**Kick-off: camera-guided robotic lawn mower**

Owners of small gardens want a robot mower that they can set down and start, with no boundary wire to bury. It must tell lawn from everything else by camera.

**Work**
- Lawns up to 500 m², all of it cut twice a week in 8 hours a day.
- Cut at least 160 mm wide. Height set by hand, from 35 mm or lower to 55 mm or higher.
- At most 60 mm left uncut along a wall on one side.
- Slopes of 30%.

**Size and handling**
- At most 700 mm long, 520 mm wide and 300 mm high, to fit the station's shelter.
- At most 15.5 kg with its battery. One person carries it.

**Given interfaces**
- Our slide pack: 18 V, 2 Ah, 46 x 75 x 110 mm, changed without tools.
- Our charging station: 1.5 A through two sprung fingers, 36 mm apart and 116 mm above the ground. They reach 80 mm behind the mower's foremost point.

**Environment and safety**
- Outdoors all season in sun and rain, and hosed clean: IP45.
- IEC 60335-2-107: a stop control that anyone can hit, a stop when the mower is lifted, feet kept from the blades, and blades at rest within 2 s.

**Volume and cost**
- 50,000 a year, at no more than 330 euros each ex works.
- We are a plastics moulder with a small press shop, and buy in motors and electronics. Our largest stamping press is 125 t. Assembly is by hand, so every screw needs a straight path for an ordinary driver.

---

**What the lawn asks of pack and motors**

I start with area, because the pack is fixed at 18 V x 2 Ah = 36 Wh. A 180 mm cut at 0.35 m/s covers about 227 m² an hour. The blade motor draws about 56 W at its rating, and wheels and electronics some 13 W, so a charge lasts 36/69 = 0.52 h, or 118 m². I count half of that as overlap. Charging takes 2/1.5 = 1.3 h, so 500 m² needs about 16 h. Twice a week is 32 h of the 56 available.

For the slope I take 13.9 kg, or 136 N. At 30% the weight pulls back with 39 N, and a rolling resistance of 0.1 adds 13 N. That is 26 N per wheel, and at a radius of 110 mm 2.9 N m. A bought 42 mm planetary gear motor gives 4 N m rated and 8 peak at 30 rpm, which is also the 0.35 m/s.

**Where the wheels and the blades go**

Two driven wheels steer by their difference in speed, and a third, free wheel carries the rest. Driving at the rear would give more grip uphill, but small casters would then meet every edge first. I put the 220 mm wheels in front and let one 100 mm caster trail. By my estimate the centre of mass lies 69 mm behind the axle and 121 mm up, which puts four fifths of the weight on the drives. Climbing 30%, they still carry about 90 N and must push 52 N. That needs a grip of 0.58, hence deep lugs on the tyres.

A disc on the centre line is simplest, but the wheel caps stand 233.5 mm out, so it would leave 143.5 mm uncut. I move the spindle 92 mm to the right and behind the wheel. The blade tips then reach 182 mm, which leaves 51.5 mm. The right skirt is narrower than the left, at 196 mm, and along a wall the wheel cap sets the limit.

**A light disc that hangs level**

Three small hardened stainless blades swing on a PA6-GF30 disc. At 2,800 rpm each is held out by about 20 N, and folds back when it strikes something. A fixed bar would pass its blows to the spindle. The motor drives the disc directly, so there is no belt to fit or seal.

The deck must change height and stay level. A screw column would need a sealed sliding guide. I hang the motor's cup on two equal links, 144 mm long and 27 mm apart, and a stepped cam under the dial lifts the lower one. Four clicks give 30 to 60 mm. Ground pins have 0.04 mm of play, so the tilt stays near 4 x 0.04/27 rad, a third of a degree. The lower link only rests on the cam, so a bump can lift the deck. A rubber bellows closes the hull round the cup.

A guard rides with the deck. It passes 2.8 mm outside the blade tips, and its bars run beneath them on the narrow side.

**One hull, cheap and tight**

The cost aim decides the structure. A die-cast chassis would be stiffer, but heavier, and would need machining and paint. One PP-GF30 tub with 4 mm walls carries the motor seats, board bosses, caster tower and screw wells straight from the mould. The cover, wings, shoulders and lid are ASA, for the sun. Both wheels share one rim and one tyre, and both links one mould. I keep cast aluminium for the mast, the handle and the motor plates, whose bearing seats must be machined.

Water is met at each opening, chiefly by:
- a 4 mm foam seal, squeezed by 1.2 mm, between tub and cover;
- lip seals on the wheel shafts and the spindle;
- captive O-rings on screws that pass through the hull;
- a vent, so that cooling doesn't suck water past the seals.

The wheel sits on the gearbox shaft, which a 12 x 21 x 5 bearing supports in the motor plate. The tyre's middle is 35.5 mm outside that bearing. With 55 N this makes 2 N m, or about 12 MPa of bending in the 12 mm shaft. At the peak of 8 N m, the 10 mm hexagon on its end sees some 50 MPa of shear. Hardened steel bears several times both, but a kerb's blow, also on the moulded hub, has still to be worked out.

**Pack, eyes and stop**

Lying flat, the pack would cover 110 x 75 mm of floor. On end it takes 46 x 75 mm, so it stands in a well on the left, opposite the blade motor. Its top 35 mm stay free for the hand, under a sealed lid with a catch.

The camera needs height, but the shelter allows only 300 mm. A short mast holds it 202 mm up, aimed 20 degrees down, so its axis meets the lawn about 0.55 m ahead. The 140 degree lens still sees above the horizon. A bought compute module recognises the grass, and gives its 3 W to a finned aluminium plate inside the hull.

The red stop is a wide flap over two magnets and two Hall switches, so nothing passes through the cover there. Either switch, or a broken wire, clears a latch that shorts all three motors without help from the software. The caster's stem drops 8 mm when the mower's tail is lifted, and a magnet on it reports that. The bumper has a magnet too, on a steel beam with four rubber mounts. Our 125 t press can blank that beam in one stroke: about 1,160 mm of edge, holes included, x 3 mm x 330 MPa is 1.15 MN, or 117 t. Stripping and worn edges could use up the rest, so the hole punches, with 157 mm of that edge, must strike later, which leaves 101 t. The 4 mm fork in S355 still needs such a sum.

**Leads and building by hand**

The main board lies flat ahead of the drives with its plugs along its edges. Leads from the cover have spare loops, so that it can be lifted 200 mm clear for plugging. The blade motor's cable has slack for the deck's travel.

The tub is filled from above: boards, drives from the sides, vision unit, then the linkage as one group. The cover is built up separately, plugged in and closed with ten screws from below. Dial, handle, bellows, caster and bumper follow, then skirts and wheels, and last shield, hub, disc and guard. To change a blade, the owner turns the disc until its screw is clear of the guard's bars.

**Check against the brief**

- Lawn of 500 m² twice a week: met by calculation, at 32 of 56 h; running time to be tested.
- No wire: the camera and module are provided; recognition to be tested.
- Cut: met, 180 mm wide against 160, and 30 to 60 mm high against 35 to 55. The deck stops at 65 mm, so at the highest setting only 5 mm of float remain.
- Strip along a wall: 51.5 of 60 mm, but with the wheel cap touching it. Whether the steering keeps within the other 8.5 mm is to be tested.
- Slope of 30%: torque met, 2.9 of 4 N m. Grip on wet grass is to be tested. Missed where a bank starts abruptly: the bumper's ends are 30 mm up and 199 mm ahead of the axle, so they touch at about 9 degrees, or 16%. Before release the bumper must sit 28 mm higher: with the bank's foot 16 mm ahead of the axle, a 30% bank is (199 - 16) x 0.3 = 55 mm high at those ends. That clears the bank by only 3 mm, and its top then lies only 8 mm below the height of the station's fingers, so soft turf, where the lugs sink in, and docking have to be tried. Things 30 to 52 mm high would then pass under bumper and hull to the blades, so whether the camera stops the mower for them has to be tested. Nor can bumper and beam just move up as they are. The bump magnet's tab would then lie 107 to 110 mm up and run into both charging contacts, the lower mounts' holes would come within about 2 mm of the beam's edge, and the tub, which already stands in the driver's way to the upper two of the four inner screws, would block them all. The beam's shape and strength, the magnet's place and those screws have to be worked out first.
- Size: met, 625 x 467 x 263 mm over wheel caps and mast, within 700 x 520 x 300.
- Mass: met, 13.9 of 15.5 kg with the pack. The handle hangs on four screws in the cover's bosses, so carrying is to be tested.
- Pack: met, no tools. The lid has no stay and falls shut when released, so it needs one unless a single hand can draw the pack.
- Station: met with the bumper as drawn. The contacts lie at the given places, 67 mm behind the bumper's front, and the fingers reach 80.
- IP45: to be tested.
- Sun: not shown. Skirts, rims, tub and bumper are PP and the lid's catch, whose button lies open, is acetal; all need UV-stabilised grades, and the heat in the closed hull has to be worked out.
- Safety standard: the stop flap, 44 x 82 mm, lies open on top. Foot access and lift stop are to be tested. Missed when only the nose is lifted, as the caster then stays loaded: a tilt sensor or one at the front wheels has to be added. At rated torque the disc would stop in about 0.8 s (4 x 10⁻⁴ kg m² x 293/0.15), but shorted phases brake less as it slows, so the 2 s are to be tested too.
- Straight path for every screw: missed at the bumper's two upper inner screws, where the tub's front corner stands in the driver's line about 75 mm behind them. They have to be moved before release, together with the bumper. The others are to be tried with a driver at the first build. The cover's screws have open wells for it.
- Cost: not costed; parts, moulds and assembly have to be priced against the 330 euros. Shared moulds, a moulded chassis and few castings serve it.

Two more weak spots remain. The weight holds the tail down with only 136 N x 69 mm = 9.4 N m, while the drives can brake with 16 N m at peak. The controller ramps normal braking, but the stop latch bypasses it, and a lifted tail bares turning blades. So the main board must get comparators, which need no software either, to open a wheel motor's short whenever its current brakes that wheel with more than 3 N m. They must read shunts in the motor's phases, as the current of a short doesn't pass the bridge's own shunt. Both wheels together would then brake with 6/0.11 = 54.5 N, which tips the mower with 54.5 N x 121 mm = 6.6 N m. Down a 30% slope the weight still holds the tail with 136 N x 0.96 x 69 mm = 9.0 N m. Merely holding the weight there takes some 4 of the 6 N m; the remaining 54.5 - 39 = 15.5 N would stop the mower from 0.35 m/s in about 55 mm if they lasted, but shorted phases brake less as it slows, so the stopping distance has to be tested. The gearboxes' own drag adds to the braking, so I must test whether the tail hops, above all down that slope. Shorted phases hold nothing at rest, so whether the mower then creeps on down the slope has to be tested. A push of 75 N on the bumper's end also brings its beam to about 154 MPa, near the yield of mild sheet, so the beam needs a folded edge, and corner hits need a test. None of the changes called for here or in the check above is in the model yet.

design.py (build123d, millimetres) builds the pieces and their assembly, and ends with product, the parts list, where each made piece names the folder of its shop programs. Its other words: bodies: what moves as one, the first standing still; joins: how the copies of a body hold; joints: a tree, each at 0 in the pose drawn; lifted: off the floor for this move; stops: copies that meet at the end of a range; loops: pins that close a linkage; couples: gears, screws, belts and cables; followers: pushed along until they touch; rolls: how it runs on the floor; springs: their two ends; cables: drawn only; order: each copy with the way it comes from, and how far; show: about six seconds of the product at work; along: threaded on before the wire is fixed; slings: cloth or cord fast to two bodies; yearly: how many are made in a year; spec: the ratings, loads, sizes and flows of such a product; drives: what moves each axis. Part 1 of 5:

FILE: design.py
"""Camera-guided robotic lawn mower: two driven front wheels, a trailing caster and a floating three-blade deck.

x runs to the rear and y to the mower's right; the origin lies on the lawn under the middle of the drive axle.
The large shells keep that origin as their datum. Outlines are lists of corners (x, y, radius).
"""
import functools
import math

from build123d import *


# ---- General
WALL, THIN_WALL, TUB_WALL = 3, 2.5, 4
DRAFT, RIB_DRAFT, FIT_DRAFT = 1, 0.5, 0.6
SHUT_OFF = 4  # the draft of windows and notches, where one half of a mould shuts on the other
COVE, THIN_COVE, ROOT = 1.5, 1.2, 0.8  # radii of inside corners: between walls, between thin walls, and at the roots of ribs
LAND = 2.9  # the straight length of a moulded press fit
PILOT = {2.9: 2.3, 3.5: 2.8, 4.2: 3.3}  # cored holes for thread-forming screws
CLEAR = {2.9: 3.3, 3.5: 4, 4.2: 4.8, 3: 3.4, 4: 4.5}
BOSS = {2.9: 6.5, 3.5: 7.5, 4.2: 8.6}
FOAM_T, GASKET_T = 3, 2  # closed-cell gaskets as cut and as squeezed
SMALL_MAGNET, STOP_MAGNET, LARGE_MAGNET = (6, 3), (8, 3), (10, 5)

# ---- Heights above the lawn
AXLE_Z, TOP_Z, LEDGE_Z, RIM_Z = 110, 210, 189, 160
HEM_Z, TAIL_HEM_Z = 140, 156  # the cover's lower edge beside the wheels and at the tail
BELLY_Z, FLOOR_Z = 52, 124  # the tub's underside round the axle and over the blades
NOSE_X, NOSE_ANGLE = -55, 18  # the top falls away ahead of this line
NOSE_SLOPE = math.tan(math.radians(NOSE_ANGLE))


def nose_z(x):
    return TOP_Z - max(0, NOSE_X - x) * NOSE_SLOPE


def both(points):
    """Each point and its twin on the other side of the mower."""
    return [(p[0], side * p[1], *p[2:]) for p in points for side in (-1, 1)]


# ---- Top cover
CHEEK_X, SIDE_Y, WAIST_Y, SPINE_Y, TAIL_X, STERN_X = -129, 166, 149, 74, 363, 348
COVER_PLAN = [(-174, -68, 25), (CHEEK_X, -122, 5), (CHEEK_X, -SIDE_Y, 7), (94, -SIDE_Y, 2), (106, -WAIST_Y, 2), (167, -WAIST_Y, 5), (242, -SPINE_Y, 2), (314, -SPINE_Y, 6),
              (STERN_X, -40, 18), (STERN_X, 0, 1), (TAIL_X, 0, 2), (TAIL_X, 50, 30), (248, SIDE_Y, 45), (CHEEK_X, SIDE_Y, 7), (CHEEK_X, 122, 5), (-174, 68, 25)]
COVER_HEM = [(-300, 0), (500, 0), (500, TAIL_HEM_Z), (107, TAIL_HEM_Z), (95, HEM_Z), (-300, HEM_Z)]
COVER_SIDE = [(-260, 100), (400, 100), (400, LEDGE_Z), (86, LEDGE_Z, 4), (68, TOP_Z, 6), (NOSE_X, TOP_Z, 10), (-260, nose_z(-260))]
SPINE_SIDE = [(0, 150), (290, 150), (290, 182), (254, TOP_Z, 4), (0, TOP_Z)]
LID_RECESS = [(0, -142, 4), (10, -152, 4), (169.5, -152, 4), (169.5, -31, 24), (0, -31, 5)]
PANEL_RECESS = [(178, -57.5, 16), (400, -57.5, 2), (400, 57.5, 2), (178, 57.5, 16)]
COVER_SCREWS = [*both([(-139, 34, 165), (-90, 122, 181), (290, 34, 172)]), (90, 124, 190), (100, -12, 193), (170, -101, 172), (258, 76, 172)]  # x, y, z of the joint
COVER_RIBS = [(-62, 0, 1.8, 300, 190), (-10, -37, 1.8, 228, 195), (-12, 124, 1.8, 54, 195), (62, 29, 1.8, 104, 195), (62, 137, 1.8, 28, 195),
              (60, -21, 230, 1.8, 192), (60, 10, 230, 1.8, 192), (222, 92, 1.8, 120, 176),
              (252, -26, 1.8, 40, 178), (272, 48, 1.8, 100, 176), *[(x, -142.5, 1.8, 10, 161) for x in (108, 119, 130)],
              (339, -34, 16, 1.8, 161), *[(341.5, y, 9, 1.8, 161) for y in (-22, -11)]]  # x, y, length, width, lower edge
COVER_SEAT = 4  # under each screw's head
RAIN_PAD, RAIN_ISLAND, RAIN_PAD_H = (183, -98, 17, 42), (182, -86, 11, 16), 1.2
RAIN_PINS, RAIN_PIN, RAIN_SOCKET = [(181, -88), (181, -82)], (2.5, 16), (4, 12)  # each pin takes a crimp socket from below
RAIN_PIN_Z, RAIN_SOCKET_Z = LEDGE_Z + 3.5 - RAIN_PIN[1], LEDGE_Z - 7.5 - RAIN_SOCKET[1]
PANEL_BEVEL = 2.5
BUFFER_Y, BUFFER_Z, BUFFER_D, BUFFER_L, BUFFER_NECK = 146, 163, 36, 34, 12
CAMERA_WAY, PANEL_WAY, GROMMET_HOLE, GROMMET_BORE = (-131, 0, 184), (236, 26, LEDGE_Z), 12, 3.5  # cable holes that pass a 6-pole JST GH plug
EAR_POCKET, EAR_POCKET_TOP = (114.5, 92, 55, 58, 6), 212  # under the badge plate; the deck floats up into it

# ---- Chassis tub
TUB_NOSE_X, TUB_Y = -157, 150
TUB_PLAN = [(TUB_NOSE_X, -58, 16), (-110, -114, 10), (-110, -TUB_Y, 14), (84, -TUB_Y, 10), (95, -137, 6), (160, -137, 14), (241, -56, 8), (312, -56, 14), (336, -30, 14),
            (336, 24, 16), (314, 58, 30), (232, TUB_Y, 25), (-110, TUB_Y, 14), (-110, 114, 10), (TUB_NOSE_X, 58, 16)]
TUB_SIDE = [(-250, BELLY_Z), (64, BELLY_Z, 8), (78, FLOOR_Z, 6), (400, FLOOR_Z), (400, 260), (-250, 260)]
SUMP_PLAN, SUMP_Z = [(20, -200, 2), (108, -200, 2), (108, -38, 10), (20, -38, 2)], 79  # the floor steps down round the battery's well
SEAL_OUT, SEAL_W, SEAL_H, SEAL_SQUEEZE = 1.7, 3.6, 4, 1.2  # the seal's middle lies SEAL_OUT outside the wall
GROOVE_W, CHANNEL_OUT, SEAL_RIB = 4.4, 6.2, 2
WELL_D = 15.5  # screw wells
MOTOR_FACE_Y, MOTOR_PAD_D, MOTOR_HOLE = 161, 52, 42.8
PLATE_SCREWS = [(x, y) for x in (-27, 27) for y in (-19, 19)]
CONTACT_Y, CONTACT_Z, CONTACT_X, CONTACT_PITCH, CONTACT, CONTACT_TAB = 18, 116, -166, 18, (28, 18, 0.8), (6.3, 24)
VENT_AT, VENT_HOLE, USB_AT, USB_HOLE, USB_H = (186, -6), 10, (131, -62), 22, 14
CLIP_AT, CLIP_REACH, CLIP_T = (100, 22, 141), 10.5, 1.2  # the P-clip of the blade motor's cable

# ---- Drive wheels; z runs outward from the tyre's inner face
WHEEL_Y, TYRE_W, TYRE_R, LUG_R, LUGS, WHEEL_TURN = 173, 56, 102, 110, 18, -2.5
LUG_ROOT, LUG_TIP, EDGE_LUG, MID_LUG, LUG_START = 12.8, 4.5, 13, 28, 180 / LUGS
LUG_SECTION = [(TYRE_R - 3, -LUG_ROOT / 2), (LUG_R, -LUG_TIP / 2, 0.8), (LUG_R, LUG_TIP / 2, 0.8), (TYRE_R - 3, LUG_ROOT / 2)]
LUG_BLEND, SPOKE_BLEND = 2.5, 1  # at the lugs' roots, and on the edges of the rim's pockets
RIM_FACE, RIM_R, DISH_R, BARREL_R, WEB_Z, RIM_WALL = 54.5, 88.5, 82, 95, 42.5, 3.5
HUB_Z, HUB_TOP, HUB_HEX = 9, 33, 10
ARMS, ARM_R, ARM_ROOT, ARM_TAPER, SPOKE_W, SPOKE_OFF = 3, 79, 15.8, 0.09, 4, 25
TRIM_TOP, TRIM_CAP_D, TRIM_FOOT_D, PEG_R, PEG_D = 60.5, 34, 47, 52, 4.2
GEAR_D, GEAR_L, DRIVE_L, SHAFT_D, GEAR_PCD, GEAR_PILOT = 42, 55, 60, 12, 35, 25
PLATE, PLATE_T, PLATE_BEARING_Z, PLATE_SEAL_Z, PLATE_END = (66, 54), 4, 2, 9, 16.5
PILOT_SEAT, BEARING_SEAT, SEAL_SEAT = GEAR_PILOT + 0.1, 20.99, 21.96  # for the gearbox, a 6801 bearing and a 12 x 22 x 7 seal

# ---- Caster
SWIVEL_X, TRAIL, CASTER_R, CASTER_W = 314, 27, 50, 58
CASTER_HUB_R, CASTER_HUB_W, CHEVRONS = 32, 50, 12
HUB_SEAT = 21.92  # for a 608 bearing
GATE_FLAT = 0.5  # the hub's gate lies on a flat of its flange, clear of the tyre
FORK_T, FORK_TOP, FORK_FLAT, FORK_Y, FORK_KNEE, FORK_BEND = 4, 116, 26, 44, 91, 5
FORK_LEG = [(-20, 86), (8, CASTER_R + 4, 10), (8, 31, 18.9), (46, 31, 18.9), (46, 60, 14), (24, 76, 12), (24, 86)]  # side view from the swivel axis
CAP_D, CAP_H, CASTER_AXLE_D, CASTER_SPACER = 38, 12, 8, (12, 8.4)
AXLE_L, AXLE_HOLE = 2 * FORK_Y - 0.6, (14, 11)  # drilled and tapped depth
STEM_D, STEM_TOP, TOWER_Z, TOWER_TOP, CASTER_DROP = 10, 167, 120, 152, 8
STEM_PLAY, STEM_NECK, NECK_L = 0.2, 8.2, 2.5  # the stem drops freely in wet bushes; its square neck sits in the fork

# ---- Shoulders and comb skirts, drawn for the right side
SHOULDER_Z, SHOULDER_H, CROWN_AT, CROWN_R, CROWN_TURN = 139, 15, 215, 290, 60  # flat up to CROWN_AT, measured at CROWN_TURN to x, then falling on CROWN_R
SKIRT_Y, SKIRT_X, SKIRT_IN, SKIRT_Z, FRIEZE_H = {-1: 229, 1: 196}, 352, 82, 45, 11  # the right side is narrow, so that the blades cut close to an edge
SKIRT_EDGE = {side: [(114, 172, 12), (x0, SKIRT_Y[side], 3), (x1, SKIRT_Y[side], 22), (SKIRT_X, 142, 22), (SKIRT_X, SKIRT_IN, 10)]
              for side, x0, x1 in ((-1, 125, 272), (1, 119, 282))}
SHOULDER_INNER = {1: [(299, SKIRT_IN, 4), (235, 153, 20), (114, 153, 3)], -1: [(222, SKIRT_IN, 4), (164, 140, 10), (114, 140, 3)]}
SKIRT_INNER = {1: [(296, SKIRT_IN, 3), (296, 52, 5), (272, 28, 5), (248, 28, 5), (226, 58, 5), (226, 122, 5), (206, 148, 5), (144, 148, 5), (125, 130, 5), (114, 130, 4)],
               -1: [(275, SKIRT_IN, 3), (275, 14, 5), (222, 14, 5), (140, 88, 5), (114, 88, 4)]}
SKIRT_SCREWS = {1: [(93, 138), (251, 106), (284, 62)], -1: [(126, 122), (196, 86), (256, 44)]}
SKIRT_RIBS, SKIRT_RIB_Z, SKIRT_RIB_END = {-1: (57, 75, 118, 136, 165, 188), 1: (155, 174, 208)}, 107, 270  # they run at CROWN_TURN, so far from the origin
SKIRT_WALL, SKIRT_BEND = 4.4, 2  # at its root, and the least radius inside its corners
SKIRT_FRONT = {-1: 167, 1: 182}  # where the front wall begins, clear of the blade guard
SKIRT_TONGUE = {-1: [(76, 151, 2), (120, 151, 2), (120, 168, 2), (76, 165, 4)],
                1: [(76, 151, 2), (86, 151, 2), (86, 131.5, 4), (120, 131.5, 2), (120, 168, 2), (76, 165, 4)]}  # reaches forward inside the wheel
SHOULDER_SCREWS = {-1: [(140, 205), (262, 204), (322, 104), (205, 168)], 1: [(136, 176), (268, 176), (322, 104), (205, 172)]}
TEETH, TOOTH_PITCH, TOOTH_T, TOOTH_L, TOOTH_LEAN, TOOTH_BLEND = {-1: 4, 1: 3}, 34, 10, 60, 8, 3

# ---- Handle
HANDLE_Y, HANDLE_W, HANDLE_Z, HANDLE_WALL = 165.5, 16, 141, 4.5
HANDLE_PLAN = [(95.5, -HANDLE_Y, 3), (243, -HANDLE_Y, 34), (TAIL_X + 1.5, -46, 36), (TAIL_X + 1.5, -1, 3), (STERN_X + 0.5, -1, 3),
               (STERN_X + 0.5, -40.5, 19), (238, HANDLE_W - HANDLE_Y, 18), (107, HANDLE_W - HANDLE_Y, 3)]
HANDLE_HEM = [(0, 100), (450, 100), (450, TAIL_HEM_Z), (334, TAIL_HEM_Z, 3), (326, 162, 3), (194, 162, 6), (166, HANDLE_Z + 1, 6), (0, HANDLE_Z + 1)]
HANDLE_PITCH, HANDLE_SEAT, HANDLE_PAD = 12, 3.5, 6  # screws apart, depth of their seat, wall there
HANDLE_POCKET, PAD_DRAFT = (22.6, 30), 2  # as wide and as deep as its core is at the screws
HANDLE_ENDS = [Plane((119, -HANDLE_Y + 0.5, 167), (1, 0, 0), (0, -1, 0)), Plane((TAIL_X + 1, -22, 171), (0, 1, 0), (1, 0, 0))]

# ---- Mast and camera
MAST_Y, MAST_FOOT_X, MAST_TOP, MAST_ROOT_X, MAST_LEAN, MAST_FACE_L, MAST_SIDE_T = 36.5, -16, (-199, 262), -162, 40, 84, 4
MAST_COS, MAST_SIN = math.cos(math.radians(MAST_LEAN)), math.sin(math.radians(MAST_LEAN))
MAST_FACE = Plane((MAST_ROOT_X, 0, nose_z(MAST_ROOT_X)), (-MAST_COS, 0, MAST_SIN), (MAST_SIN, 0, MAST_COS))  # x up the face, z inward
MAST_SCREWS = both([(-31, 21, TOP_Z + WALL), (-110, 18, 197.5)])
MAST_HUMP, MAST_SEAT, MAST_DRAIN_X = (-77, 0, 28, 40, 223), 1.5, -167  # the screws are sunk by MAST_SEAT
HOOD_FROM, HOOD_TO, HOOD_W, HOOD_R = 18, 83, 60, 10
HOOD_SCREWS = both([(72, 19)])
# A pod under the face aims the camera 20 degrees down
CAMERA_DIP, POD_FROM, POD_L, POD_W, CAMERA_BODY, GLASS_D, GLASS_T = 20, 66, 34, 33, (24, 24, 18), 16, 1
DIP_COS, DIP_SIN = math.cos(math.radians(CAMERA_DIP)), math.sin(math.radians(CAMERA_DIP))
POD_FACE = Plane(MAST_FACE.from_local_coords((POD_FROM, 0, 0)) + Vector(DIP_SIN, 0, -DIP_COS) * POD_L / 2, (-DIP_SIN, 0, DIP_COS), (DIP_COS, 0, DIP_SIN))  # x up, z inward
CAMERA_SCREWS = [(-8.5, -8.5), (8.5, 8.5)]

# ---- Wings, drawn for the right side; a facet is a point and its rise along x and y
WING_PLAN = [(-143, 50, 5), (-26, 50, 16), (-4, 66, 16), (-2, 160, 8), (-15, 182, 6), (-97, 190, 10), (-135, 167, 6), (-143, 100, 20)]
WING_INNER, WING_OUTER, WING_FRONT = ((-6, 159, 238), 0.315, 0.03), ((-6, 159, 238), 0.17, 0.375), ((-99, 188, 233), 1.17, -0.16)
WING_RIM, WING_TABS, WING_TAB_W, WING_TAB_Z, PLINTH_NUB = 7, (90, 118), 14, 218.5, (-53, 155)
PLINTH_PLAN = [(-122, 62, 6), (-24, 62, 10), (-24, 146, 10), (-47, 146, 5), (-62, 160, 5), (-122, 160, 5)]
WING_SCREWS, WING_SEAT = [(-40, 78, TOP_Z), (-40, 130, TOP_Z), (-78, 141, 204)], 6.5

# ---- Battery bay
LID_Y, LID_W, LID_Z, LID_TOP, LID_X, LID_END, LID_BEVEL = -88.5, 111, 190, 225, 24, 168, 5
LID_PLAN = [(LID_X, LID_Y - LID_W / 2, 22), (140, LID_Y - LID_W / 2, 14), (LID_END, -116, 14), (LID_END, LID_Y + LID_W / 2, 22), (LID_X, LID_Y + LID_W / 2, 22)]
LID_CHEEK = [(4, 170), (62, 170), (62, 219), (4, TOP_Z, 2)]
LID_HEM = [(-20, 150), (200, 150), (200, LID_Z), (15, LID_Z), (-20, 225)]
LID_STAR = [(46, -116, 2), (51, -121, 2), (70, -105, 6), (110, -105, 6), (129, -121, 2), (134, -116, 2), (116, -100, 6), (116, -77, 6),
            (137, -57, 2), (132, -52, 2), (110, -71, 6), (70, -71, 6), (51, -52, 2), (46, -57, 2), (65, -76, 6), (65, -101, 6)]
HINGE_X, HINGE_Z, HINGE_PIN, LID_OPEN = 13, 202, (3, 8), 74
BAY_X, BAY_L, BAY_W, BAY_FLOOR, BAY_TOP = 87.5, 121, 78, 165, 204.6
PACK_WELL, WELL_FLOOR = (71.5, LID_Y, 53, 77.4, 4), 88  # the pack stands in it, with its top 35 free for the hand
BAY_FLANGE = [(7, -140, 3), (139, -140, 10), (163, -116, 10), (163, -37, 18), (7, -37, 3)]
BAY_GASKET = (3.7, 6.7)  # its edges lie so far outside the bay's rim
BAY_SCREWS = [(x, LID_Y + side * y) for x, y in ((17, 30), (158, 19)) for side in (-1, 1)]
LINER_Z, LINER_SCREWS = 206.5, [(x, LID_Y + side * 27) for x in (40, 143) for side in (-1, 1)]
LID_RIBS, HOOK_PLAY, TRUNNION_D = [(90, LID_Y + side * 41, 84, 1.6) for side in (-1, 1)], 0.1, 3.8  # the ribs back the liner over its seal
BUTTON_X, BUTTON, BUTTON_TOP = 136, (21, 33, 6), 228
CATCH_X, CATCH_Z, CATCH_W, CATCH_TURN, LIP_Z, LIP_X, LIP_ROOT_X, LIP_W = 154, 217, 24, 11, 199, 155.5, 150, 14
CATCH_SPRING = (7, 0.7, BUTTON_TOP - 2.2 - LINER_Z - THIN_WALL, 20, 8)  # outside, wire, fitted and free length, coils
# A 20 V slide pack, on end: it slides 50 down the dock's rails on to the blades, and its latch button faces the thumb
PACK, PACK_Z, DOCK_X, DOCK_T = (46, 75, 110), 90, 93.3, 4
RAIL_Y, RAIL_H, RAIL_Z, LATCH_Z, DOCK_BLADES = 26, 10, 112, 152, (-12, 0, 12)
DOCK_SCREWS, PACK_WAY, PACK_HOLE = [(122, LID_Y + side * 21) for side in (-1, 1)], (122, LID_Y), 18  # the hole passes the lead's plug

# ---- Badge plate and height dial
DIAL_X, DIAL_Y, DIAL_TURN, DIAL_D, RING_D, GRIP, GRIP_TOP = 20, 64, 120, 63, 74, (52, 15), 229
BADGE_Z, BADGE_TOP, BADGE_X = TOP_Z - WALL, 216, 80
BADGE_PLAN = [(-22, 21, 42), (141, 21, 12), (183, 63, 12), (183, 135, 12), (76, 135, 3), (76, 107, 4), (-22, 107, 42)]
RING_PEG, RING_PEG_R, RING_PEG_HOLE, RING_PEG_SLOT = 2.5, RING_D / 2 - 2.5, 2.7, 3.7  # the scale ring's two pegs
BADGE_LABEL, BADGE_SCREWS = (100, 60, 22, 46), [(122, 38), (166, 76), (150, 119)]
CLICKS, CLICK_TURN, CLICK_RISE = 4, 60, 10  # 30 to 60 mm of cut; drawn at 40

# ---- Control panel
PANEL_TOP = 207
PANEL_PLAN = [(179, -56.5, 15), (347, -56.5, 28), (347, 56.5, 28), (179, 56.5, 15)]
SCREEN_X, WINDOW, SCREEN, WINDOW_T = 210, (38, 74, 5), (27, 66, 2), 1
KEY_X, KEY_Y, KEY_PITCH, KEY = 259, 33, 18, 12
SELECTOR_X, SELECTOR_D, SELECTOR_TOP, SELECTOR_CORE = 257, 35, 220, 23
STOP_X, STOP, STOP_TOP, STOP_Z, STOP_SPRING_Y = 312, (44, 82, 13), 218, 199, 30
STOP_HINGE_X, STOP_PIN, STOP_CRADLE_Y, STOP_TURN = 339.5, 4, 21.5, 8  # it is a flap on two trunnions behind its rear edge, so it can't cock
# The stop's Hall switches answer to one pole only: both magnets are glued in with their north poles down, to the backs of the switches
STOP_MAGNET_X, STOP_MAGNET_Y, STOP_MAGNET_Z = 301, 16, 195.1  # 12 mT at the Hall switches at rest and 49 pressed; they trip by 36 and let go by 16
DRAIN_Y, PARTITION_X = -26, 288  # the panel is dry ahead of the partition and drained behind it
STOP_SPRING = (7, 0.6, STOP_TOP - THIN_WALL - LEDGE_Z, 31, 11)  # outside, wire, fitted and free length, coils
DISPLAY_Z, PANEL_SCREWS = 193.5, both([(205, 45), (280, 46)])
DISPLAY_PLAN = [(190, -50.5), (284, -50.5), (284, 50.5), (190, 50.5)]

# ---- Cutting deck and its linkage
DECK_X, DECK_Y, CUT_Z, CUT_R = 166, 92, 40, 90
BLADES, BLADE, BLADE_R, BLADE_HOLE, BLADE_BEVEL, BLADE_SHOULDER = 3, (35, 18, 0.8), 65, 6.2, 20, 1.4
BLADE_TIP = math.sqrt(CUT_R ** 2 - (BLADE[1] / 2) ** 2) - BLADE_R
DISC_R, DISC_Z, DISC_FOOT, SHIELD_R, SHIELD_Z = 76, 48, CUT_Z + 1.2, 82, 46
HUB_D, HUB_H, HUB_PCD, SPIGOT_D, SPIGOT_H, SPINDLE_D, SPINDLE_HEX = 28, 10, 19, 12, 2.5, 10, 7
# The guard rides with the deck, outside the blade tips and under them; the grass comes in through its slots
GUARD_R, GUARD_T, GUARD_Z, GUARD_FLOOR, BRIM_Z = CUT_R + 4, 3.5, CUT_Z - 12, 5, 57
GUARD_PLAN = [(-120, 52, 2), (62, 52, 8), (84, 20, 20), (84, -12, 2), (120, -12, 2), (120, 120, 2), (-120, 120, 2)]
GUARD_SLOTS, GUARD_SLOT_W, GUARD_EARS, GUARD_EAR_R = (60.5, 72.5, 84.5), 7, (0, 62, 140), 102.5
CUP_Z, CUP_FLOOR, CUP_R, CUP_TOP, EAR_Z, EAR_TOP = 72, 4, 31, 158, 141, 184
CUTTER_D, CUTTER_L, CUTTER_PCD, CUTTER_PILOT = 52, 62, 36, 22
SUNK_HEAD, SUNK_BY = 8.96, 0.2  # an ISO 10642 M4 head, and how far it lies under the face
OPENING_R, RING_PCD, FOLDS, FOLD_R, BELLOWS_T, BELLOWS_FLANGE, BELLOWS_SQUEEZE = 36, 108, 4, (33, 39), 0.9, 1.5, 0.3
PIVOT_X, PIVOT_Y, LINK_Z, LINK_L, LINK_W, LINK_H, LINK_PIN = -25, 103, (150, 177), 144, 32, 12, 5
PIN_PLAY, CORED_BORE = 0.04, 4.6  # ground pins in reamed holes: the deck hangs level within 0.35 degrees
BRACKET_Z, BRACKET_TOP, BRACKET_T, BRACKET_BEND, BRACKET_EAR, BRACKET_SCREWS = 133, 183, 3, 3, 24, [(-43, PIVOT_Y), (48, 45), (48, 131)]
CLEVIS_W = LINK_W + 0.6 + 2 * BRACKET_T
CAM_R, TRACK_R, TRACK_W, DETENT_R, JOURNAL_D, CAM_PIVOT, CAM_PEG, CAM_PEG_R, CAM_STUB = 22, 18.5, 3.4, 15, 14, 16, 5, 17.5, (10, 4)
CAM_STEP = CLICK_RISE * (DIAL_X - PIVOT_X) / LINK_L
DIAL_RANGE = [-(CLICKS - 2) * CLICK_TURN, CLICK_TURN]
DECK_RISE = 25  # it floats up until it meets the cover

# ---- Bumper
BUMPER_X, BUMPER_Z, BUMPER_W, BUMPER_H, BUMPER_END, BUMPER_MID, BUMPER_CHIN = -180, 55, 400, 50, 19, 54, 20  # its chin rises at BUMPER_CHIN degrees, to clear a bank
BUMPER_SCREWS = [(y, z) for y in (-184, -148, 148, 184) for z in (-12, 12)]
MOUNT_Y, MOUNT_Z, MOUNT_H, BEAM_EAR, BEAM_TAB = 44, (66, 96), 15, 16, (14, 20.5)  # four rubber mounts, the upper ones' ears and the magnet's tab

# ---- Boards
BOARD_T, BOARD_HOLE = 1.6, 3.2
MAIN_AT, MAIN, MAIN_HOLES = (-76, 0, 68), (100, 156), [(x, y) for x in (-45, 45) for y in (-73, 0, 73)]
SPREADER_AT, SPREADER, SPREADER_HOLES = (195, -14, 150), (166, 60, 6), [(x, y) for x in (-75, 75) for y in (-19, 19)]  # in the tail, which it weighs down
SPREADER_FINS, SPREADER_FIN = (-29, -9, -3, 3, 9, 29), 18
VISION, VISION_HOLES, VISION_LIFT = (72, 80), [(x, y) for x in (-31, 31) for y in (-7, 31)], 6  # it hangs under the spreader, its plugs standing out on the left
VISION_AT = (184, -26, SPREADER_AT[2] - VISION_LIFT - BOARD_T)
VISION_TAPS = [(VISION_AT[0] - SPREADER_AT[0] + x, VISION_AT[1] - SPREADER_AT[1] + y) for x, y in VISION_HOLES]
MODULE_AT, MODULE, MODULE_SOCKET, MODULE_CHIP, MODULE_AERIAL = (0, 12), (55, 40), (22.6, 3.4, 1.5), (16, 16, 1.4), (-24, 10)  # a compute module of the CM4 form
MODULE_SOCKETS = [(2.5, y) for y in (-17, 17)]
AERIAL_AT, AERIAL, AERIAL_HOLES = (226, 112, 148), (10, 50), [(0, -21), (0, 21)]  # a printed aerial on two towers, 30 from the blade motor
SENSOR, SENSOR_HOLES, HALL_X = (18, 44), [(0, -18), (0, 18)], -6.5  # the Hall sensor lies at the board's front edge
BUMP_AT, LIFT_AT, STRIPS_AT = (-141.5, 0, 74), (SWIVEL_X - HALL_X, 0, 171), both([(-64, 120, 66)])
STOP_BOARD, STOP_HOLES, STOP_PLUG = (32, 42), [(5, -14), (5, 14)], (-11, 0)  # it hangs upside down under the cover
RFID_AT, RFID, RFID_HOLES = (42, -40, 66), (32, 60), [(0, -25), (0, 25)]
PLUGS = {"pack": (42, -58), "left motor": (42, -24), "right motor": (42, 18), "blade motor": (42, 54),
         "display": (-45, -61), "rain": (-44, -49), "charge": (-44, -32), "stop": (-44, -14), "bump": (-44, 11), "vision": (-44, 25), "rfid": (-44, 44), "lift": (-44, 58),
         "left strip": (-20, -73), "right strip": (-20, 73)}  # on the main board
CAMERA_PLUG, HOST_PLUG, USB_PLUG, SENSOR_PLUG = (2, -31), (18, -31), (-14, -31), (0, 7)  # on the vision board, and on a sensor board
MOTOR_CABLE, SIGNAL_CABLE, POWER_CABLE, SENSOR_CABLE, WIRE, COAX = 5, 4, 4, 3, 2, 1.1


# ---------------------------------------------------------------- Shapes that mouldings are built from

def lean(height, draft):
    return abs(height) * math.tan(math.radians(draft))


def rect(x, y, length, width, radius=0):
    return [(x + i * length / 2, y + j * width / 2, radius) for i, j in ((-1, -1), (1, -1), (1, 1), (-1, 1))]


def flip(corners, side):
    return [(c[0], side * c[1], *c[2:]) for c in corners]


def polar(radius, angle):
    return radius * math.cos(math.radians(angle)), radius * math.sin(math.radians(angle))


def outlines(corners, levels, least=0.4):
    """One closed wire for each level (z, inset): the outline moved inward, its corners rounded about the same centres, and none to less than least."""
    points = [Vector(c[0], c[1]) for c in corners]
    hand = math.copysign(1, sum(a.cross(b).Z for a, b in zip(points, points[1:] + points[:1])))
    wires = []
    for z, inset in levels:
        bends = []
        for k, point in enumerate(points):
            a, b = (point - points[k - 1]).normalized(), (points[(k + 1) % len(points)] - point).normalized()
            turn = math.atan2(a.cross(b).Z, a.dot(b))
            at = point + Vector(-a.Y - b.Y, a.X + b.X) * (hand * inset / (1 + a.dot(b))) + Vector(0, 0, z)
            if len(corners[k]) < 3 or not corners[k][2]:
                bends.append([at])
                continue
            convex = hand * math.copysign(1, turn)
            radius = max(corners[k][2], least + max(convex * level[1] for level in levels)) - convex * inset
            run, rise = radius * math.tan(abs(turn) / 2), radius * (1 / math.cos(turn / 2) - 1)
            bends.append([at - a * run, at + (b - a).normalized() * rise, at + b * run])
        edges = []
        for bend, following in zip(bends, bends[1:] + bends[:1]):
            edges += [Edge.make_three_point_arc(*bend)] if len(bend) == 3 else []
            edges.append(Edge.make_line(bend[-1], following[0]))
        wires.append(Wire(edges))
    return wires


def stack(corners, levels, at=Plane.XY, least=0.4):
    """A solid through the outline at each level (z, inset)."""
    return Solid.make_loft(outlines(corners, levels, least), ruled=True).moved(at.location)


def prism(corners, z0, z1, draft=DRAFT, inset=0, at=Plane.XY, least=0.4):
    """The outline at z0, drawn to z1 with draft."""
    if draft:
        return stack(corners, [(z0, inset), (z1, inset + lean(z1 - z0, draft))], at, least)
    return Solid.extrude(Face(outlines(corners, [(z0, inset)], least)[0]), (0, 0, z1 - z0)).moved(at.location)


def band(corners, z0, z1, width, draft=RIB_DRAFT, inset=0, least=0.4):
    """A wall inside the outline: that wide at z0, thinner toward z1."""
    return prism(corners, z0, z1, draft, inset).cut(prism(corners, z0, z1, -draft, inset + width, least=least))


def across(profile, inset=0, y0=-300, y1=300, least=0.4):
    """A side view (x, z, radius), drawn through from y0 to y1."""
    return prism(profile, -y0, -y1, 0, inset, Plane.XZ, least)


def post(x, y, d, z0, z1, draft=DRAFT, at=Plane.XY):
    """A round post or core pin, d across at z0, drawn to z1 with draft."""
    foot = Plane((x, y, z0), (1, 0, 0), (0, 0, z1 - z0))
    height = abs(z1 - z0)
    return (Solid.make_cone(d / 2, d / 2 - lean(height, draft), height, foot) if draft else Solid.make_cylinder(d / 2, height, foot)).moved(at.location)


def hole(x, y, d, z0, z1, at=Plane.XY):
    return post(x, y, d, z0, z1, 0, at)


def boss(x, y, screw, face, root, at=Plane.XY):
    return post(x, y, BOSS[screw], face, root, -DRAFT, at)


def pilot(x, y, screw, face, end, at=Plane.XY, draft=0.25):
    """The cored hole for a thread-forming screw, with its lead-in."""
    way, r = math.copysign(1, end - face), PILOT[screw] / 2
    return turned([(0, face), (r + 0.4, face), (r, face + 0.6 * way), (r - lean(end - face, draft), end), (0, end)], x, y).moved(at.location)


def turned(profile, x=0, y=0):
    """A profile (r, z, radius) revolved about the upright through x, y."""
    return Solid.revolve(Face(outlines(profile, [(0, 0)])[0]).moved(Plane.XZ.location), 360, Axis.Z).moved(Pos(x, y))


def below(facet, drop=0, side=1):
    """All that lies under a sloping plane, lowered by drop measured square to it."""
    (x, y, z), along_x, along_y = facet
    normal = Vector(-along_x, -along_y * side, 1).normalized()
    return Solid.make_box(900, 900, 500, Plane((-450, -450, -500 - drop))).moved(Plane((x, y * side, z), z_dir=normal).location)


def spots(at, holes):
    """The holes of a plate that lies at (x, y, z)."""
    return [(at[0] + x, at[1] + y, at[2]) for x, y in holes]


def circle_of(count, radius, start=0):
    return [polar(radius, start + k * 360 / count) for k in range(count)]


def common(*shapes):
    """What all the shapes share, as one solid."""
    return functools.reduce(lambda a, b: Compound(a.intersect(b).solids()), shapes)


def top_edges(shape):
    return shape.faces().sort_by(Axis.Z)[-1].outer_wire().edges()


def round_top(shape, radius):
    return shape.fillet(radius, top_edges(shape)) if radius > 0.2 else shape


def coved(room, radius=COVE, up=1):
    """A room with its corners rounded where the walls meet the ceiling, or the floor if up is -1."""
    room = room.solid()
    edges = [edge for face in room.faces() if up * face.normal_at().Z > 0.17 for edge in face.edges()]
    return room.fillet(radius, [edge for edge in edges if edges.count(edge) == 1]) if radius else room


def blended(room, radius):
    """A stack with its corners rounded at every level but the lowest."""
    return room.fillet(radius, room.edges().filter_by(Plane.XY).filter_by_position(Axis.Z, room.bounding_box().min.Z + 0.1, 300)) if radius else room


def around(shape, count, start=0):
    return [shape.rotate(Axis.Z, start + k * 360 / count) for k in range(count)]


# ---------------------------------------------------------------- Top cover and what it carries

def cover_flanks(w, least=0.4):
    return prism(COVER_PLAN, HEM_Z - 5, TOP_Z + 5, inset=w - lean(5, DRAFT), least=least)


def spine(w, least=0.4):
    return common(prism(rect(150, 0, 290, 2 * SPINE_Y - 1, 2), LEDGE_Z - 20, TOP_Z + 5, inset=w - lean(10, DRAFT), least=least), across(SPINE_SIDE, w, least=least))


def badge_stand(w, least=0.4):
    return prism([(40, 30, 2), (183, 30, 2), *BADGE_PLAN[3:4], (40, 135, 2)], LEDGE_Z - 10, BADGE_Z - w, inset=w - 0.5, least=least)


def ear_pocket(w):
    return prism(rect(*EAR_POCKET), BADGE_Z - 8, EAR_POCKET_TOP - w, inset=w)


def recess(plan, w, z=LEDGE_Z):
    """Where the lid or the panel is let into the cover, w larger all round and drawn down to z."""
    return prism(plan, z - w, TOP_Z + 5, -DRAFT, lean(LEDGE_Z - z, DRAFT) - w)


def badge_recess(w):
    return prism(BADGE_PLAN, BADGE_Z - w, TOP_Z + 5, -DRAFT, -0.8 - w)


@functools.cache
def cover_body(w):
    """The cover as a solid, w inside its outer face."""
    with BuildPart() as body:
        add([across(COVER_SIDE, w), spine(w), badge_stand(w)])
        add(cover_flanks(w), mode=Mode.INTERSECT)
        add([coved(hollow, ROOT + w, -1) for hollow in (recess(LID_RECESS, w), recess(PANEL_RECESS, w), badge_recess(w))], mode=Mode.SUBTRACT)
        add(ear_pocket(w))
    return body.part


def seal_wall(side):
    """All that lies within the outer (1) or inner (-1) face of the wall that presses the main seal."""
    half = SEAL_RIB / 2 - lean(RIM_Z - SEAL_SQUEEZE - HEM_Z + 1, RIB_DRAFT)
    return prism(TUB_PLAN, HEM_Z - 1, TOP_Z + 5, -side * RIB_DRAFT, -SEAL_OUT - side * half)


def cover_rooms():
    """The hollows under the cover, inside the seal's wall and in the gutter round it."""
    least, ceiling = COVE + 0.5, across(COVER_SIDE, WALL)
    flanks, inner, outer = cover_flanks(WALL, least), seal_wall(-1), seal_wall(1)
    lid, panel = [recess(plan, WALL, HEM_Z - 5) for plan in (LID_RECESS, PANEL_RECESS)]
    with BuildPart() as rooms:
        add([coved(common(ceiling, inner).cut(lid)), coved(common(ceiling, flanks).cut(outer))])
        add(common(coved(spine(WALL, least).cut(lid, panel)), flanks).cut(outer.cut(inner)))
        add(coved(badge_stand(WALL, least)))
        add([recess(LID_RECESS, WALL), recess(PANEL_RECESS, WALL), badge_recess(WALL)], mode=Mode.SUBTRACT)
        add(common(coved(common(inner, prism(rect(0, 0, 800, 400), HEM_Z - 5, LEDGE_Z - WALL, 0))), prism(rect(BAY_X, LID_Y, 200, 150), HEM_Z - 5, TOP_Z, 0)))
        add(coved(ear_pocket(WALL)))
        add(prism(COVER_PLAN, HEM_Z - 5, RIM_Z - SEAL_SQUEEZE, inset=WALL + 2))
    return rooms.part


def handle_holes(d, z0, z1, ends=HANDLE_ENDS):
    return [hole(side * HANDLE_PITCH / 2, 0, d, z0, z1, end) for end in ends for side in (-1, 1)]


CHEEK = Plane((CHEEK_X + lean(BUFFER_Z - HEM_Z, DRAFT), 0, BUFFER_Z), z_dir=(-math.cos(math.radians(DRAFT)), 0, math.sin(math.radians(DRAFT))), x_dir=(0, -1, 0))


def buffer_holes(reach=2):
    return [hole(side * BUFFER_Y, 0, BUFFER_NECK, -WALL - 0.5, reach, Plane(CHEEK.origin, CHEEK.x_dir, (-1, 0, 0))) for side in (-1, 1)]


def bay_opening():
    return rect(BAY_X, LID_Y, BAY_L + 7.6, BAY_W + 7.6, 15.8)


def make_top_cover():
    core, ceiling = cover_body(WALL / 2), LEDGE_Z - WALL
    with BuildPart() as cover:
        add(cover_body(0))
        # plinths of the wings
        for side in (-1, 1):
            add(common(band(flip(PLINTH_PLAN, side), 180, 240, 2.8), below(WING_INNER, 3.2, side)))
            fillet(cover.edges(Select.NEW), THIN_COVE)
        add([cover_rooms(), across(COVER_HEM)], mode=Mode.SUBTRACT)
        add(stack(PANEL_RECESS, [(TOP_Z - PANEL_BEVEL - 0.5, 0.1), (TOP_Z + 1, -PANEL_BEVEL - 1.4)]), mode=Mode.SUBTRACT)
        # ribs, and bosses for the tub, the mast, the wings, the dial and the rain pins
        inside = [boss(x, y, 4.2, z, TOP_Z) for x, y, z in COVER_SCREWS]
        inside += [boss(x, y, 4.2, z - 21, TOP_Z) for x, y, z in MAST_SCREWS]
        inside += [post(DIAL_X, DIAL_Y, JOURNAL_D + 7, 198, TOP_Z, -DRAFT), prism(rect(181, -85, 7, 13, 3.4), ceiling - 4, LEDGE_Z, -DRAFT)]
        inside += [post(*CAMERA_WAY[:2], 22, CAMERA_WAY[2] - WALL, TOP_Z, -DRAFT)]
        inside += [prism(rect(x, y, length, width), z, TOP_Z, -RIB_DRAFT) for x, y, length, width, z in COVER_RIBS]
        inside += [post(x, y, 9.6, z - WING_SEAT, TOP_Z, -DRAFT) for x, y, z in both(WING_SCREWS)]
        add([common(feature, core) for feature in inside])
        for side in (-1, 1):
            add(post(WING_SCREWS[2][0], side * WING_SCREWS[2][1], 9, WING_SCREWS[2][2], WING_SCREWS[2][2] - 4, -DRAFT))
            add(round_top(post(PLINTH_NUB[0], side * PLINTH_NUB[1], 6, TOP_Z - 1, TOP_Z + 2, 5), 1.2))
        add(round_top(prism(rect(*RAIN_PAD, 8), LEDGE_Z - 1, LEDGE_Z + RAIN_PAD_H, 10), 0.5))
        add(prism(rect(*RAIN_ISLAND, 4), LEDGE_Z, LEDGE_Z + RAIN_PAD_H + 0.6, 10))
        add([post(x, y, BOSS[2.9], DISPLAY_Z, LEDGE_Z - 1, -DRAFT) for x, y in PANEL_SCREWS])
        # posts for the stop button's springs, cradles for its trunnions, and bosses for its board
        add([post(x, y, 4.8, LEDGE_Z + 6, LEDGE_Z - 1, -DRAFT) for x, y in both([(STOP_X, STOP_SPRING_Y)])])
        add([prism(rect(x, y, 7.4, 2.4, 0.5), STOP_Z + 1.5, LEDGE_Z - 1, -RIB_DRAFT) for x, y in both([(STOP_HINGE_X, STOP_CRADLE_Y)])])
        add(across([(STOP_HINGE_X + side * half, z, r) for side, half, z, r in ((-1, 2.2, STOP_Z + 3, 0), (-1, 2.1, STOP_Z - 2.1, 2), (1, 2.1, STOP_Z - 2.1, 2), (1, 2.2, STOP_Z + 3, 0))],
                   0, -30, 30), mode=Mode.SUBTRACT)
        add([boss(STOP_X + x, y, 2.9, LEDGE_Z + 7.5, LEDGE_Z - 1) for x, y in STOP_HOLES])
        # bosses that reach into the handle
        add([post(side * HANDLE_PITCH / 2, 0, BOSS[4.2], -HANDLE_PAD + 1, -HANDLE_W - 2, -DRAFT, end) for end in HANDLE_ENDS for side in (-1, 1)])
        add(handle_pads(), mode=Mode.SUBTRACT)
        add(handle_holes(PILOT[4.2], 0, -HANDLE_W - 4.5) + buffer_holes(), mode=Mode.SUBTRACT)
        cuts = [prism(bay_opening(), ceiling - 1, LEDGE_Z + 1, 0)]
        cuts += [pilot(x, y, 4.2, z, z + 13.5) for x, y, z in COVER_SCREWS]
        cuts += [hole(x, y, PILOT[4.2], z - 18.5, z + 1) for x, y, z in MAST_SCREWS]
        cuts += [hole(x, y, CLEAR[2.9], ceiling - 1, TOP_Z + 1) for x, y in BAY_SCREWS + PANEL_SCREWS + BADGE_SCREWS]
        cuts += [hole(x, y, CLEAR[3.5], z - WING_SEAT - 1, z + 1) for x, y, z in both(WING_SCREWS)]
        cuts += [hole(x, y, RAIN_PIN[0] + 0.15, ceiling - 5, LEDGE_Z + 3) for x, y in RAIN_PINS] + [pilot(STOP_X + x, y, 2.9, ceiling, ceiling + 8.7) for x, y in STOP_HOLES]
        cuts += [hole(x, y, GROMMET_HOLE, z - WALL - 1, z + 1) for x, y, z in (PANEL_WAY, CAMERA_WAY)] + [post(*CAMERA_WAY[:2], 17, CAMERA_WAY[2], 195, -DRAFT)]
        cuts += [turned([(0, 197), (JOURNAL_D / 2 + 0.8, 197), (JOURNAL_D / 2 + 0.25, 199), (JOURNAL_D / 2 + 0.2, BADGE_Z - 2.6), (8.65, BADGE_Z - 2.6), (8.65, TOP_Z), (0, TOP_Z)],
                        DIAL_X, DIAL_Y)]
        add(cuts, mode=Mode.SUBTRACT)
    return cover.part


def handle_pads():
    """The thick wall at each end of the handle, on whose inner face the cover's bosses bear."""
    return [prism([(-20, -HANDLE_PAD + lean(20, PAD_DRAFT)), (20, -HANDLE_PAD - lean(20, PAD_DRAFT)), (20, 5), (-20, 5)], -12, 12, 0, at=Plane(end.origin, end.y_dir, end.x_dir))
            for end in HANDLE_ENDS]


def handle_room(w):
    """The channel under the handle, between its two ends."""
    middle = prism([(135, -200, 2), (400, -200, 2), (400, -39, 2), (135, -39, 2)], HANDLE_Z - 1, LEDGE_Z, 2, w - HANDLE_WALL)
    return common(prism(HANDLE_PLAN, HANDLE_Z - 1, LEDGE_Z + 0.5 - w, 1.2, w - 0.3), middle)


def handle_pockets():
    """Open to the inside and below, where the cover's bosses come in."""
    def section(z):
        side, pad = [z * math.tan(math.radians(draft)) for draft in (SHUT_OFF, PAD_DRAFT)]
        width, depth = [size - 2 * side for size in HANDLE_POCKET]
        return outlines(rect(0, HANDLE_PAD + pad + depth / 2, width, depth, ROOT), [(z, 0)])[0]

    roof = LEDGE_Z + 0.5 - HANDLE_WALL
    return [Solid.make_loft([section(-32), section(roof - end.origin.Z)], ruled=True).moved(Plane(end.origin, end.x_dir, (0, 0, 1)).location) for end in HANDLE_ENDS]


def handle_seats(end):
    return prism(rect(0, 0, HANDLE_PITCH + 9.6, 9.6, 4.7), -HANDLE_SEAT, 3, -3, at=end)


def make_handle():
    with BuildPart() as handle:
        add(prism(HANDLE_PLAN, HANDLE_Z, LEDGE_Z + 0.5))
        fillet(top_edges(handle.part), 1.8)
        add([handle_room(HANDLE_WALL), across(HANDLE_HEM), *handle_pockets()], mode=Mode.SUBTRACT)
        add([handle_seats(end) for end in HANDLE_ENDS] + handle_holes(CLEAR[4.2], 0, -HANDLE_PAD - 1), mode=Mode.SUBTRACT)
    return handle.part


def wing_body(side, inset, drop):
    with BuildPart() as body:
        add(prism(flip(WING_PLAN, side), 175, 255, inset=inset - 0.8))
        add(below(WING_INNER, drop, side).fuse(below(WING_OUTER, drop, side)), mode=Mode.INTERSECT)
        add(below(WING_FRONT, drop, side), mode=Mode.INTERSECT)
    return body.part


def wing(side):
    with BuildPart() as part:
        add(wing_body(side, 0, 0))
        add([wing_body(side, THIN_WALL, THIN_WALL), wing_body(side, -5, WING_RIM)], mode=Mode.SUBTRACT)
        inside = [boss(x, side * y, 3.5, z, 250) for x, y, z in WING_SCREWS]
        inside += [prism(rect(-22.5, side * y, 2, WING_TAB_W, 0.5), WING_TAB_Z, 250, -RIB_DRAFT) for y in WING_TABS]
        add([common(feature, wing_body(side, 1, 1)) for feature in inside])
        add([pilot(x, side * y, 3.5, z, z + 11) for x, y, z in WING_SCREWS], mode=Mode.SUBTRACT)
    return part.part


def make_left_wing():
    return wing(-1)


def make_right_wing():
    return wing(1)


def mast_tip():
    tip = MAST_FACE.from_local_coords((MAST_FACE_L, 0, 0))
    return tip.X, tip.Z


def mast_room(w):
    """The trough between the mast's side plates, w above its floor and behind its face."""
    far = MAST_FACE.from_local_coords((140, 0, 0))
    floor = [(20, TOP_Z), (NOSE_X, TOP_Z, 10), (MAST_ROOT_X, nose_z(MAST_ROOT_X), 6), (far.X, far.Z), (far.X, 320), (20, 320)]
    return common(across(floor, w), prism(rect(-120, 0, 400, 2 * MAST_Y, 2), MAST_TOP[1] + 8, 170, 1.5, w * MAST_SIDE_T / WALL - 0.2))


def mast_hump(w):
    x, y, length, width, top = MAST_HUMP
    return round_top(prism(rect(x, y, length, width, 10), top - w, 190, -3, w), 3 - w)


def camera_pod(w):
    """Hangs under the mast's face; its floor falls to the rear, so that it drains."""
    top, chin = [POD_FACE.from_local_coords((u, 0, 0)) for u in (POD_L / 2 + 14, -POD_L / 2)]
    side = [(top.X, top.Z), (chin.X, chin.Z, 4), (chin.X + 40, chin.Z - 2), (chin.X + 40, top.Z)]
    return common(across(side, w), prism(rect(-190, 0, 100, POD_W, 2), top.Z + 1, chin.Z - 5, DRAFT, w - 0.3))


def mast_casting():
    side = [(MAST_FOOT_X + 5, TOP_Z), (MAST_FOOT_X + 5, TOP_Z + WALL), (MAST_FOOT_X, TOP_Z + WALL), (*MAST_TOP, 5), (*mast_tip(), 3), (MAST_ROOT_X, nose_z(MAST_ROOT_X), 6),
            (NOSE_X, TOP_Z, 10)]
    with BuildPart() as mast:
        add(common(across(side), prism(rect(MAST_FOOT_X + 0.8 - 150, 0, 300, 2 * MAST_Y, 6), MAST_TOP[1], 170)))
        add(camera_pod(0))
        add([mast_room(WALL), camera_pod(WALL)], mode=Mode.SUBTRACT)
        add([common(feature, mast_room(WALL / 2)) for feature in [mast_hump(0), *[post(x, y, 11, z, 190, -3) for x, y, z in MAST_SCREWS[2:]]]])
        add([mast_hump(WALL), post(*CAMERA_WAY[:2], 18, 175, 200, -DRAFT), hole(MAST_DRAIN_X, 0, 4, 170, 190)], mode=Mode.SUBTRACT)
        add([shape for x, y, z in MAST_SCREWS for shape in (hole(x, y, CLEAR[4.2], z - 10, z + 1), post(x, y, 8.8, z - MAST_SEAT, z + 0.5, -3))], mode=Mode.SUBTRACT)
    return mast.part


def mast_drillings():
    """Holes (face, along, across, diameter) for the lens and for the camera's and the hood's screws."""
    return [(POD_FACE, 0, 0, GLASS_D + 0.25), *[(POD_FACE, u, v, CLEAR[3]) for u, v in CAMERA_SCREWS], *[(MAST_FACE, u, v, CLEAR[4.2]) for u, v in HOOD_SCREWS]]


def make_mast():
    with BuildPart() as mast:
        add(mast_casting())
        add([hole(u, v, d, -1, WALL + 1, face) for face, u, v, d in mast_drillings()], mode=Mode.SUBTRACT)
    return mast.part

def hood_body(w):
    """Stands on the inside of the mast's face; its top runs with the mast's upper edge."""
    rise = (TOP_Z + WALL - MAST_TOP[1]) / (MAST_FOOT_X - MAST_TOP[0])
    roof = below(((MAST_TOP[0], 0, MAST_TOP[1] + 1.5), rise, 0), w).moved(MAST_FACE.location.inverse())
    body = common(prism(rect((HOOD_FROM + HOOD_TO) / 2, 0, HOOD_TO - HOOD_FROM, HOOD_W, HOOD_R), WALL - w, 100, 0.6, w), roof).solid()
    return round_top(body, max(1.5 - w, THIN_COVE))


def hood_notch():
    return prism(rect(HOOD_FROM + 1, 0, 9, 9, 1), WALL - 1, WALL + 20, SHUT_OFF)


def make_camera_hood():
    with BuildPart() as hood:
        add(hood_body(0))
        add([hood_body(THIN_WALL), hood_notch()], mode=Mode.SUBTRACT)
        add([common(post(u, v, 7.8, WALL, 90, -FIT_DRAFT), hood_body(1)) for u, v in HOOD_SCREWS])
        add([shape for u, v in HOOD_SCREWS for shape in (post(u, v, 5, WALL, 20), pilot(u, v, 4.2, 20, 46.5, draft=FIT_DRAFT))], mode=Mode.SUBTRACT)
    return hood.part


def badge_hump(w):
    plan = [(BADGE_X, 22, 10), (141, 22, 12), (182, 63, 12), (182, 134, 12), (BADGE_X, 134, 4)]
    return stack(plan, [(BADGE_Z - 1 if w else BADGE_Z + 1, w - 0.1), (TOP_Z + 1 - w / 2, w), (BADGE_TOP - w, 5 + w / 2)])


def make_badge_plate():
    with BuildPart() as plate:
        add([round_top(prism(BADGE_PLAN, BADGE_Z, TOP_Z), 0.5), badge_hump(0)])
        add([blended(badge_hump(WALL), COVE), prism(rect(*BADGE_LABEL, 4), BADGE_TOP - 0.6, BADGE_TOP + 1, -5)], mode=Mode.SUBTRACT)
        add([boss(x, y, 2.9, BADGE_Z, BADGE_TOP - 2) for x, y in BADGE_SCREWS])
        add([pilot(x, y, 2.9, BADGE_Z, BADGE_Z + 7.2) for x, y in BADGE_SCREWS], mode=Mode.SUBTRACT)
        with Locations((DIAL_X, DIAL_Y, TOP_Z)):
            Hole((JOURNAL_D + 0.6) / 2, WALL)
            with Locations((0, -RING_PEG_R)):
                Hole(RING_PEG_HOLE / 2, WALL)
        # one peg of the scale ring places it; the other clocks it in a slot, which takes up the scatter of their distance
        with BuildSketch(Plane.XY.offset(TOP_Z)):
            with Locations((DIAL_X, DIAL_Y + RING_PEG_R)):
                SlotOverall(RING_PEG_SLOT, RING_PEG_HOLE, rotation=90)
        extrude(amount=-WALL, mode=Mode.SUBTRACT)
    return plate.part


def make_scale_ring():
    with BuildPart() as ring:
        add(turned([(DIAL_D / 2 + 0.5, 0), (RING_D / 2, 0), (RING_D / 2 - 0.1, 2, 0.8), (DIAL_D / 2 + 0.6, 2.8, 0.5)]))
        add([hole(x, y, RING_PEG, 1, -2.5) for x, y in both([(0, RING_PEG_R)])])
        tick = prism(rect(RING_D / 2 - 2.6, 0, 3.2, 1.2), 1.7, 4, -10)
        add([tick.rotate(Axis.Z, DIAL_TURN + (1 - k) * CLICK_TURN) for k in range(CLICKS)], mode=Mode.SUBTRACT)
    return ring.part


def d_shape(d, flat, z0, z1, draft=FIT_DRAFT):
    """A round stub with one flat, which lies that far from the axis along x."""
    return post(0, 0, d, z0, z1, draft).cut(prism(rect(flat + d, 0, 2 * d, 2 * d), z0, z1, -draft))


DIAL_SEAT, GRIP_CAP, GRIP_CAP_H = 222, (45, 8.4, 4), 4.5  # the cam's stub ends at DIAL_SEAT


def make_dial():
    """The grip lies along x; z counts from the badge plate."""
    top, seat = GRIP_TOP - TOP_Z, DIAL_SEAT - TOP_Z
    floor = top - GRIP_CAP_H
    with BuildPart() as dial:
        add(turned([(0, 0.3), (DIAL_D / 2, 0.3), (DIAL_D / 2 - 0.05, 2.6, 0.8), (0, 3.4)]))
        add(round_top(stack(rect(0, 0, *GRIP, 7.4), [(2, -1.5), (5.5, 0), (top - 0.5, 1.4)]), 0.8))
        add([prism(rect(side * 15, 0, 15, 9.5, 4), 0, seat, 4) for side in (-1, 1)], mode=Mode.SUBTRACT)
        add([d_shape(CAM_STUB[0] + 0.1, CAM_STUB[1] + 0.05, 0, seat), hole(0, 0, CLEAR[2.9], 0, top), stack(rect(0, 0, *GRIP_CAP), [(floor, 0), (floor + LAND, 0), (top, -0.08)])],
            mode=Mode.SUBTRACT)
    return dial.part


def make_grip_cap():
    """Soft, and pressed into the dial over its screw."""
    with BuildPart() as cap:
        add(round_top(stack(rect(0, 0, *GRIP_CAP), [(0, -0.2), (LAND, -0.2), (GRIP_CAP_H, 0.05)]), 0.8))
        add(prism(rect(0, 0, GRIP_CAP[0] - 3, 6, 2.8), 0, 2.8), mode=Mode.SUBTRACT)
        add(prism([(16, -2.2), (20.5, 0), (16, 2.2)], GRIP_CAP_H - 0.5, GRIP_CAP_H + 0.5, -5), mode=Mode.SUBTRACT)  # the pointer
    return cap.part


def panel_body(w):
    return round_top(prism(PANEL_PLAN, LEDGE_Z - w, PANEL_TOP - w, inset=w), max(2 - w, COVE))


def panel_drain():
    return prism(rect(PANEL_PLAN[1][0] - 2, DRAIN_Y, 8, 3.6, 0.5), LEDGE_Z - 1, PANEL_TOP - WALL - 0.5, SHUT_OFF)


def panel_relief():
    """The room for the gasket under the panel's dry end."""
    return prism(rect(PARTITION_X - 60, 0, 120, 130), LEDGE_Z - 1, LEDGE_Z + GASKET_T, 2)


def dry_plan():
    return [PANEL_PLAN[0], (PARTITION_X - 0.2, PANEL_PLAN[0][1], 4), (PARTITION_X - 0.2, PANEL_PLAN[3][1], 4), PANEL_PLAN[3]]


def make_panel_gasket():
    with BuildPart() as gasket:
        add(band(dry_plan(), 0, FOAM_T, 3.3, 0))
    return gasket.part


ENCODER_SEAT = DISPLAY_Z + BOARD_T + 6.5  # EC11 encoder


def key_places():
    return both([(KEY_X + k * KEY_PITCH / 2, KEY_Y) for k in (-1, 1)])


def stop_opening():
    """Wider in front, where the button swings forward."""
    return rect(STOP_X - 0.65, 0, STOP[0] + 1.9, STOP[1] + 0.8, STOP[2] + 0.2)


def make_panel():
    with BuildPart() as panel:
        add(panel_body(0))
        add(panel_body(WALL), mode=Mode.SUBTRACT)
        add(common(prism(rect(PARTITION_X - 1.6, 0, 2.4, 130), LEDGE_Z, PANEL_TOP, -RIB_DRAFT), panel_body(WALL / 2)))
        fillet(panel.edges(Select.NEW).filter_by(lambda edge: edge.center().Z > LEDGE_Z + 1), ROOT)
        add([panel_drain(), panel_relief()], mode=Mode.SUBTRACT)
        add(post(SELECTOR_X, 0, 12.5, ENCODER_SEAT + 1.55, PANEL_TOP - 1, -DRAFT))  # presses the 2 mm O-ring on the encoder
        add([boss(x, y, 2.9, DISPLAY_Z + BOARD_T, PANEL_TOP - 1) for x, y in PANEL_SCREWS])
        add(prism(stop_opening(), STOP_Z + 2, PANEL_TOP - 1, -DRAFT, -2.1))  # collar round the stop button, and ribs that hold its trunnions down
        add([common(prism(rect(x + 0.5, y, 9, 1.8), STOP_Z + 2.1, PANEL_TOP, -RIB_DRAFT), panel_body(WALL / 2)) for x, y in both([(STOP_HINGE_X, STOP_CRADLE_Y)])])
        add([pilot(x, y, 2.9, DISPLAY_Z + BOARD_T, PANEL_TOP - 2.2) for x, y in PANEL_SCREWS], mode=Mode.SUBTRACT)
        add(prism(stop_opening(), STOP_Z, PANEL_TOP + 1, -RIB_DRAFT), mode=Mode.SUBTRACT)
        add([prism(rect(SCREEN_X, 0, *WINDOW), PANEL_TOP - WINDOW_T, PANEL_TOP + 1, 0, -0.2), prism(rect(SCREEN_X, 0, *SCREEN), PANEL_TOP - WALL - 1, PANEL_TOP, 0)],
            mode=Mode.SUBTRACT)
        add([prism(rect(x, y, KEY, KEY, 3), PANEL_TOP - WALL - 1, PANEL_TOP + 1, 0, -0.3) for x, y in key_places()], mode=Mode.SUBTRACT)
        with Locations((SELECTOR_X, 0, PANEL_TOP)):
            Hole(3.8, WALL + 2)
    return panel.part


def make_window():
    with BuildPart() as window:
        with BuildSketch():
            RectangleRounded(*WINDOW)
        extrude(amount=WINDOW_T)
    return window.part
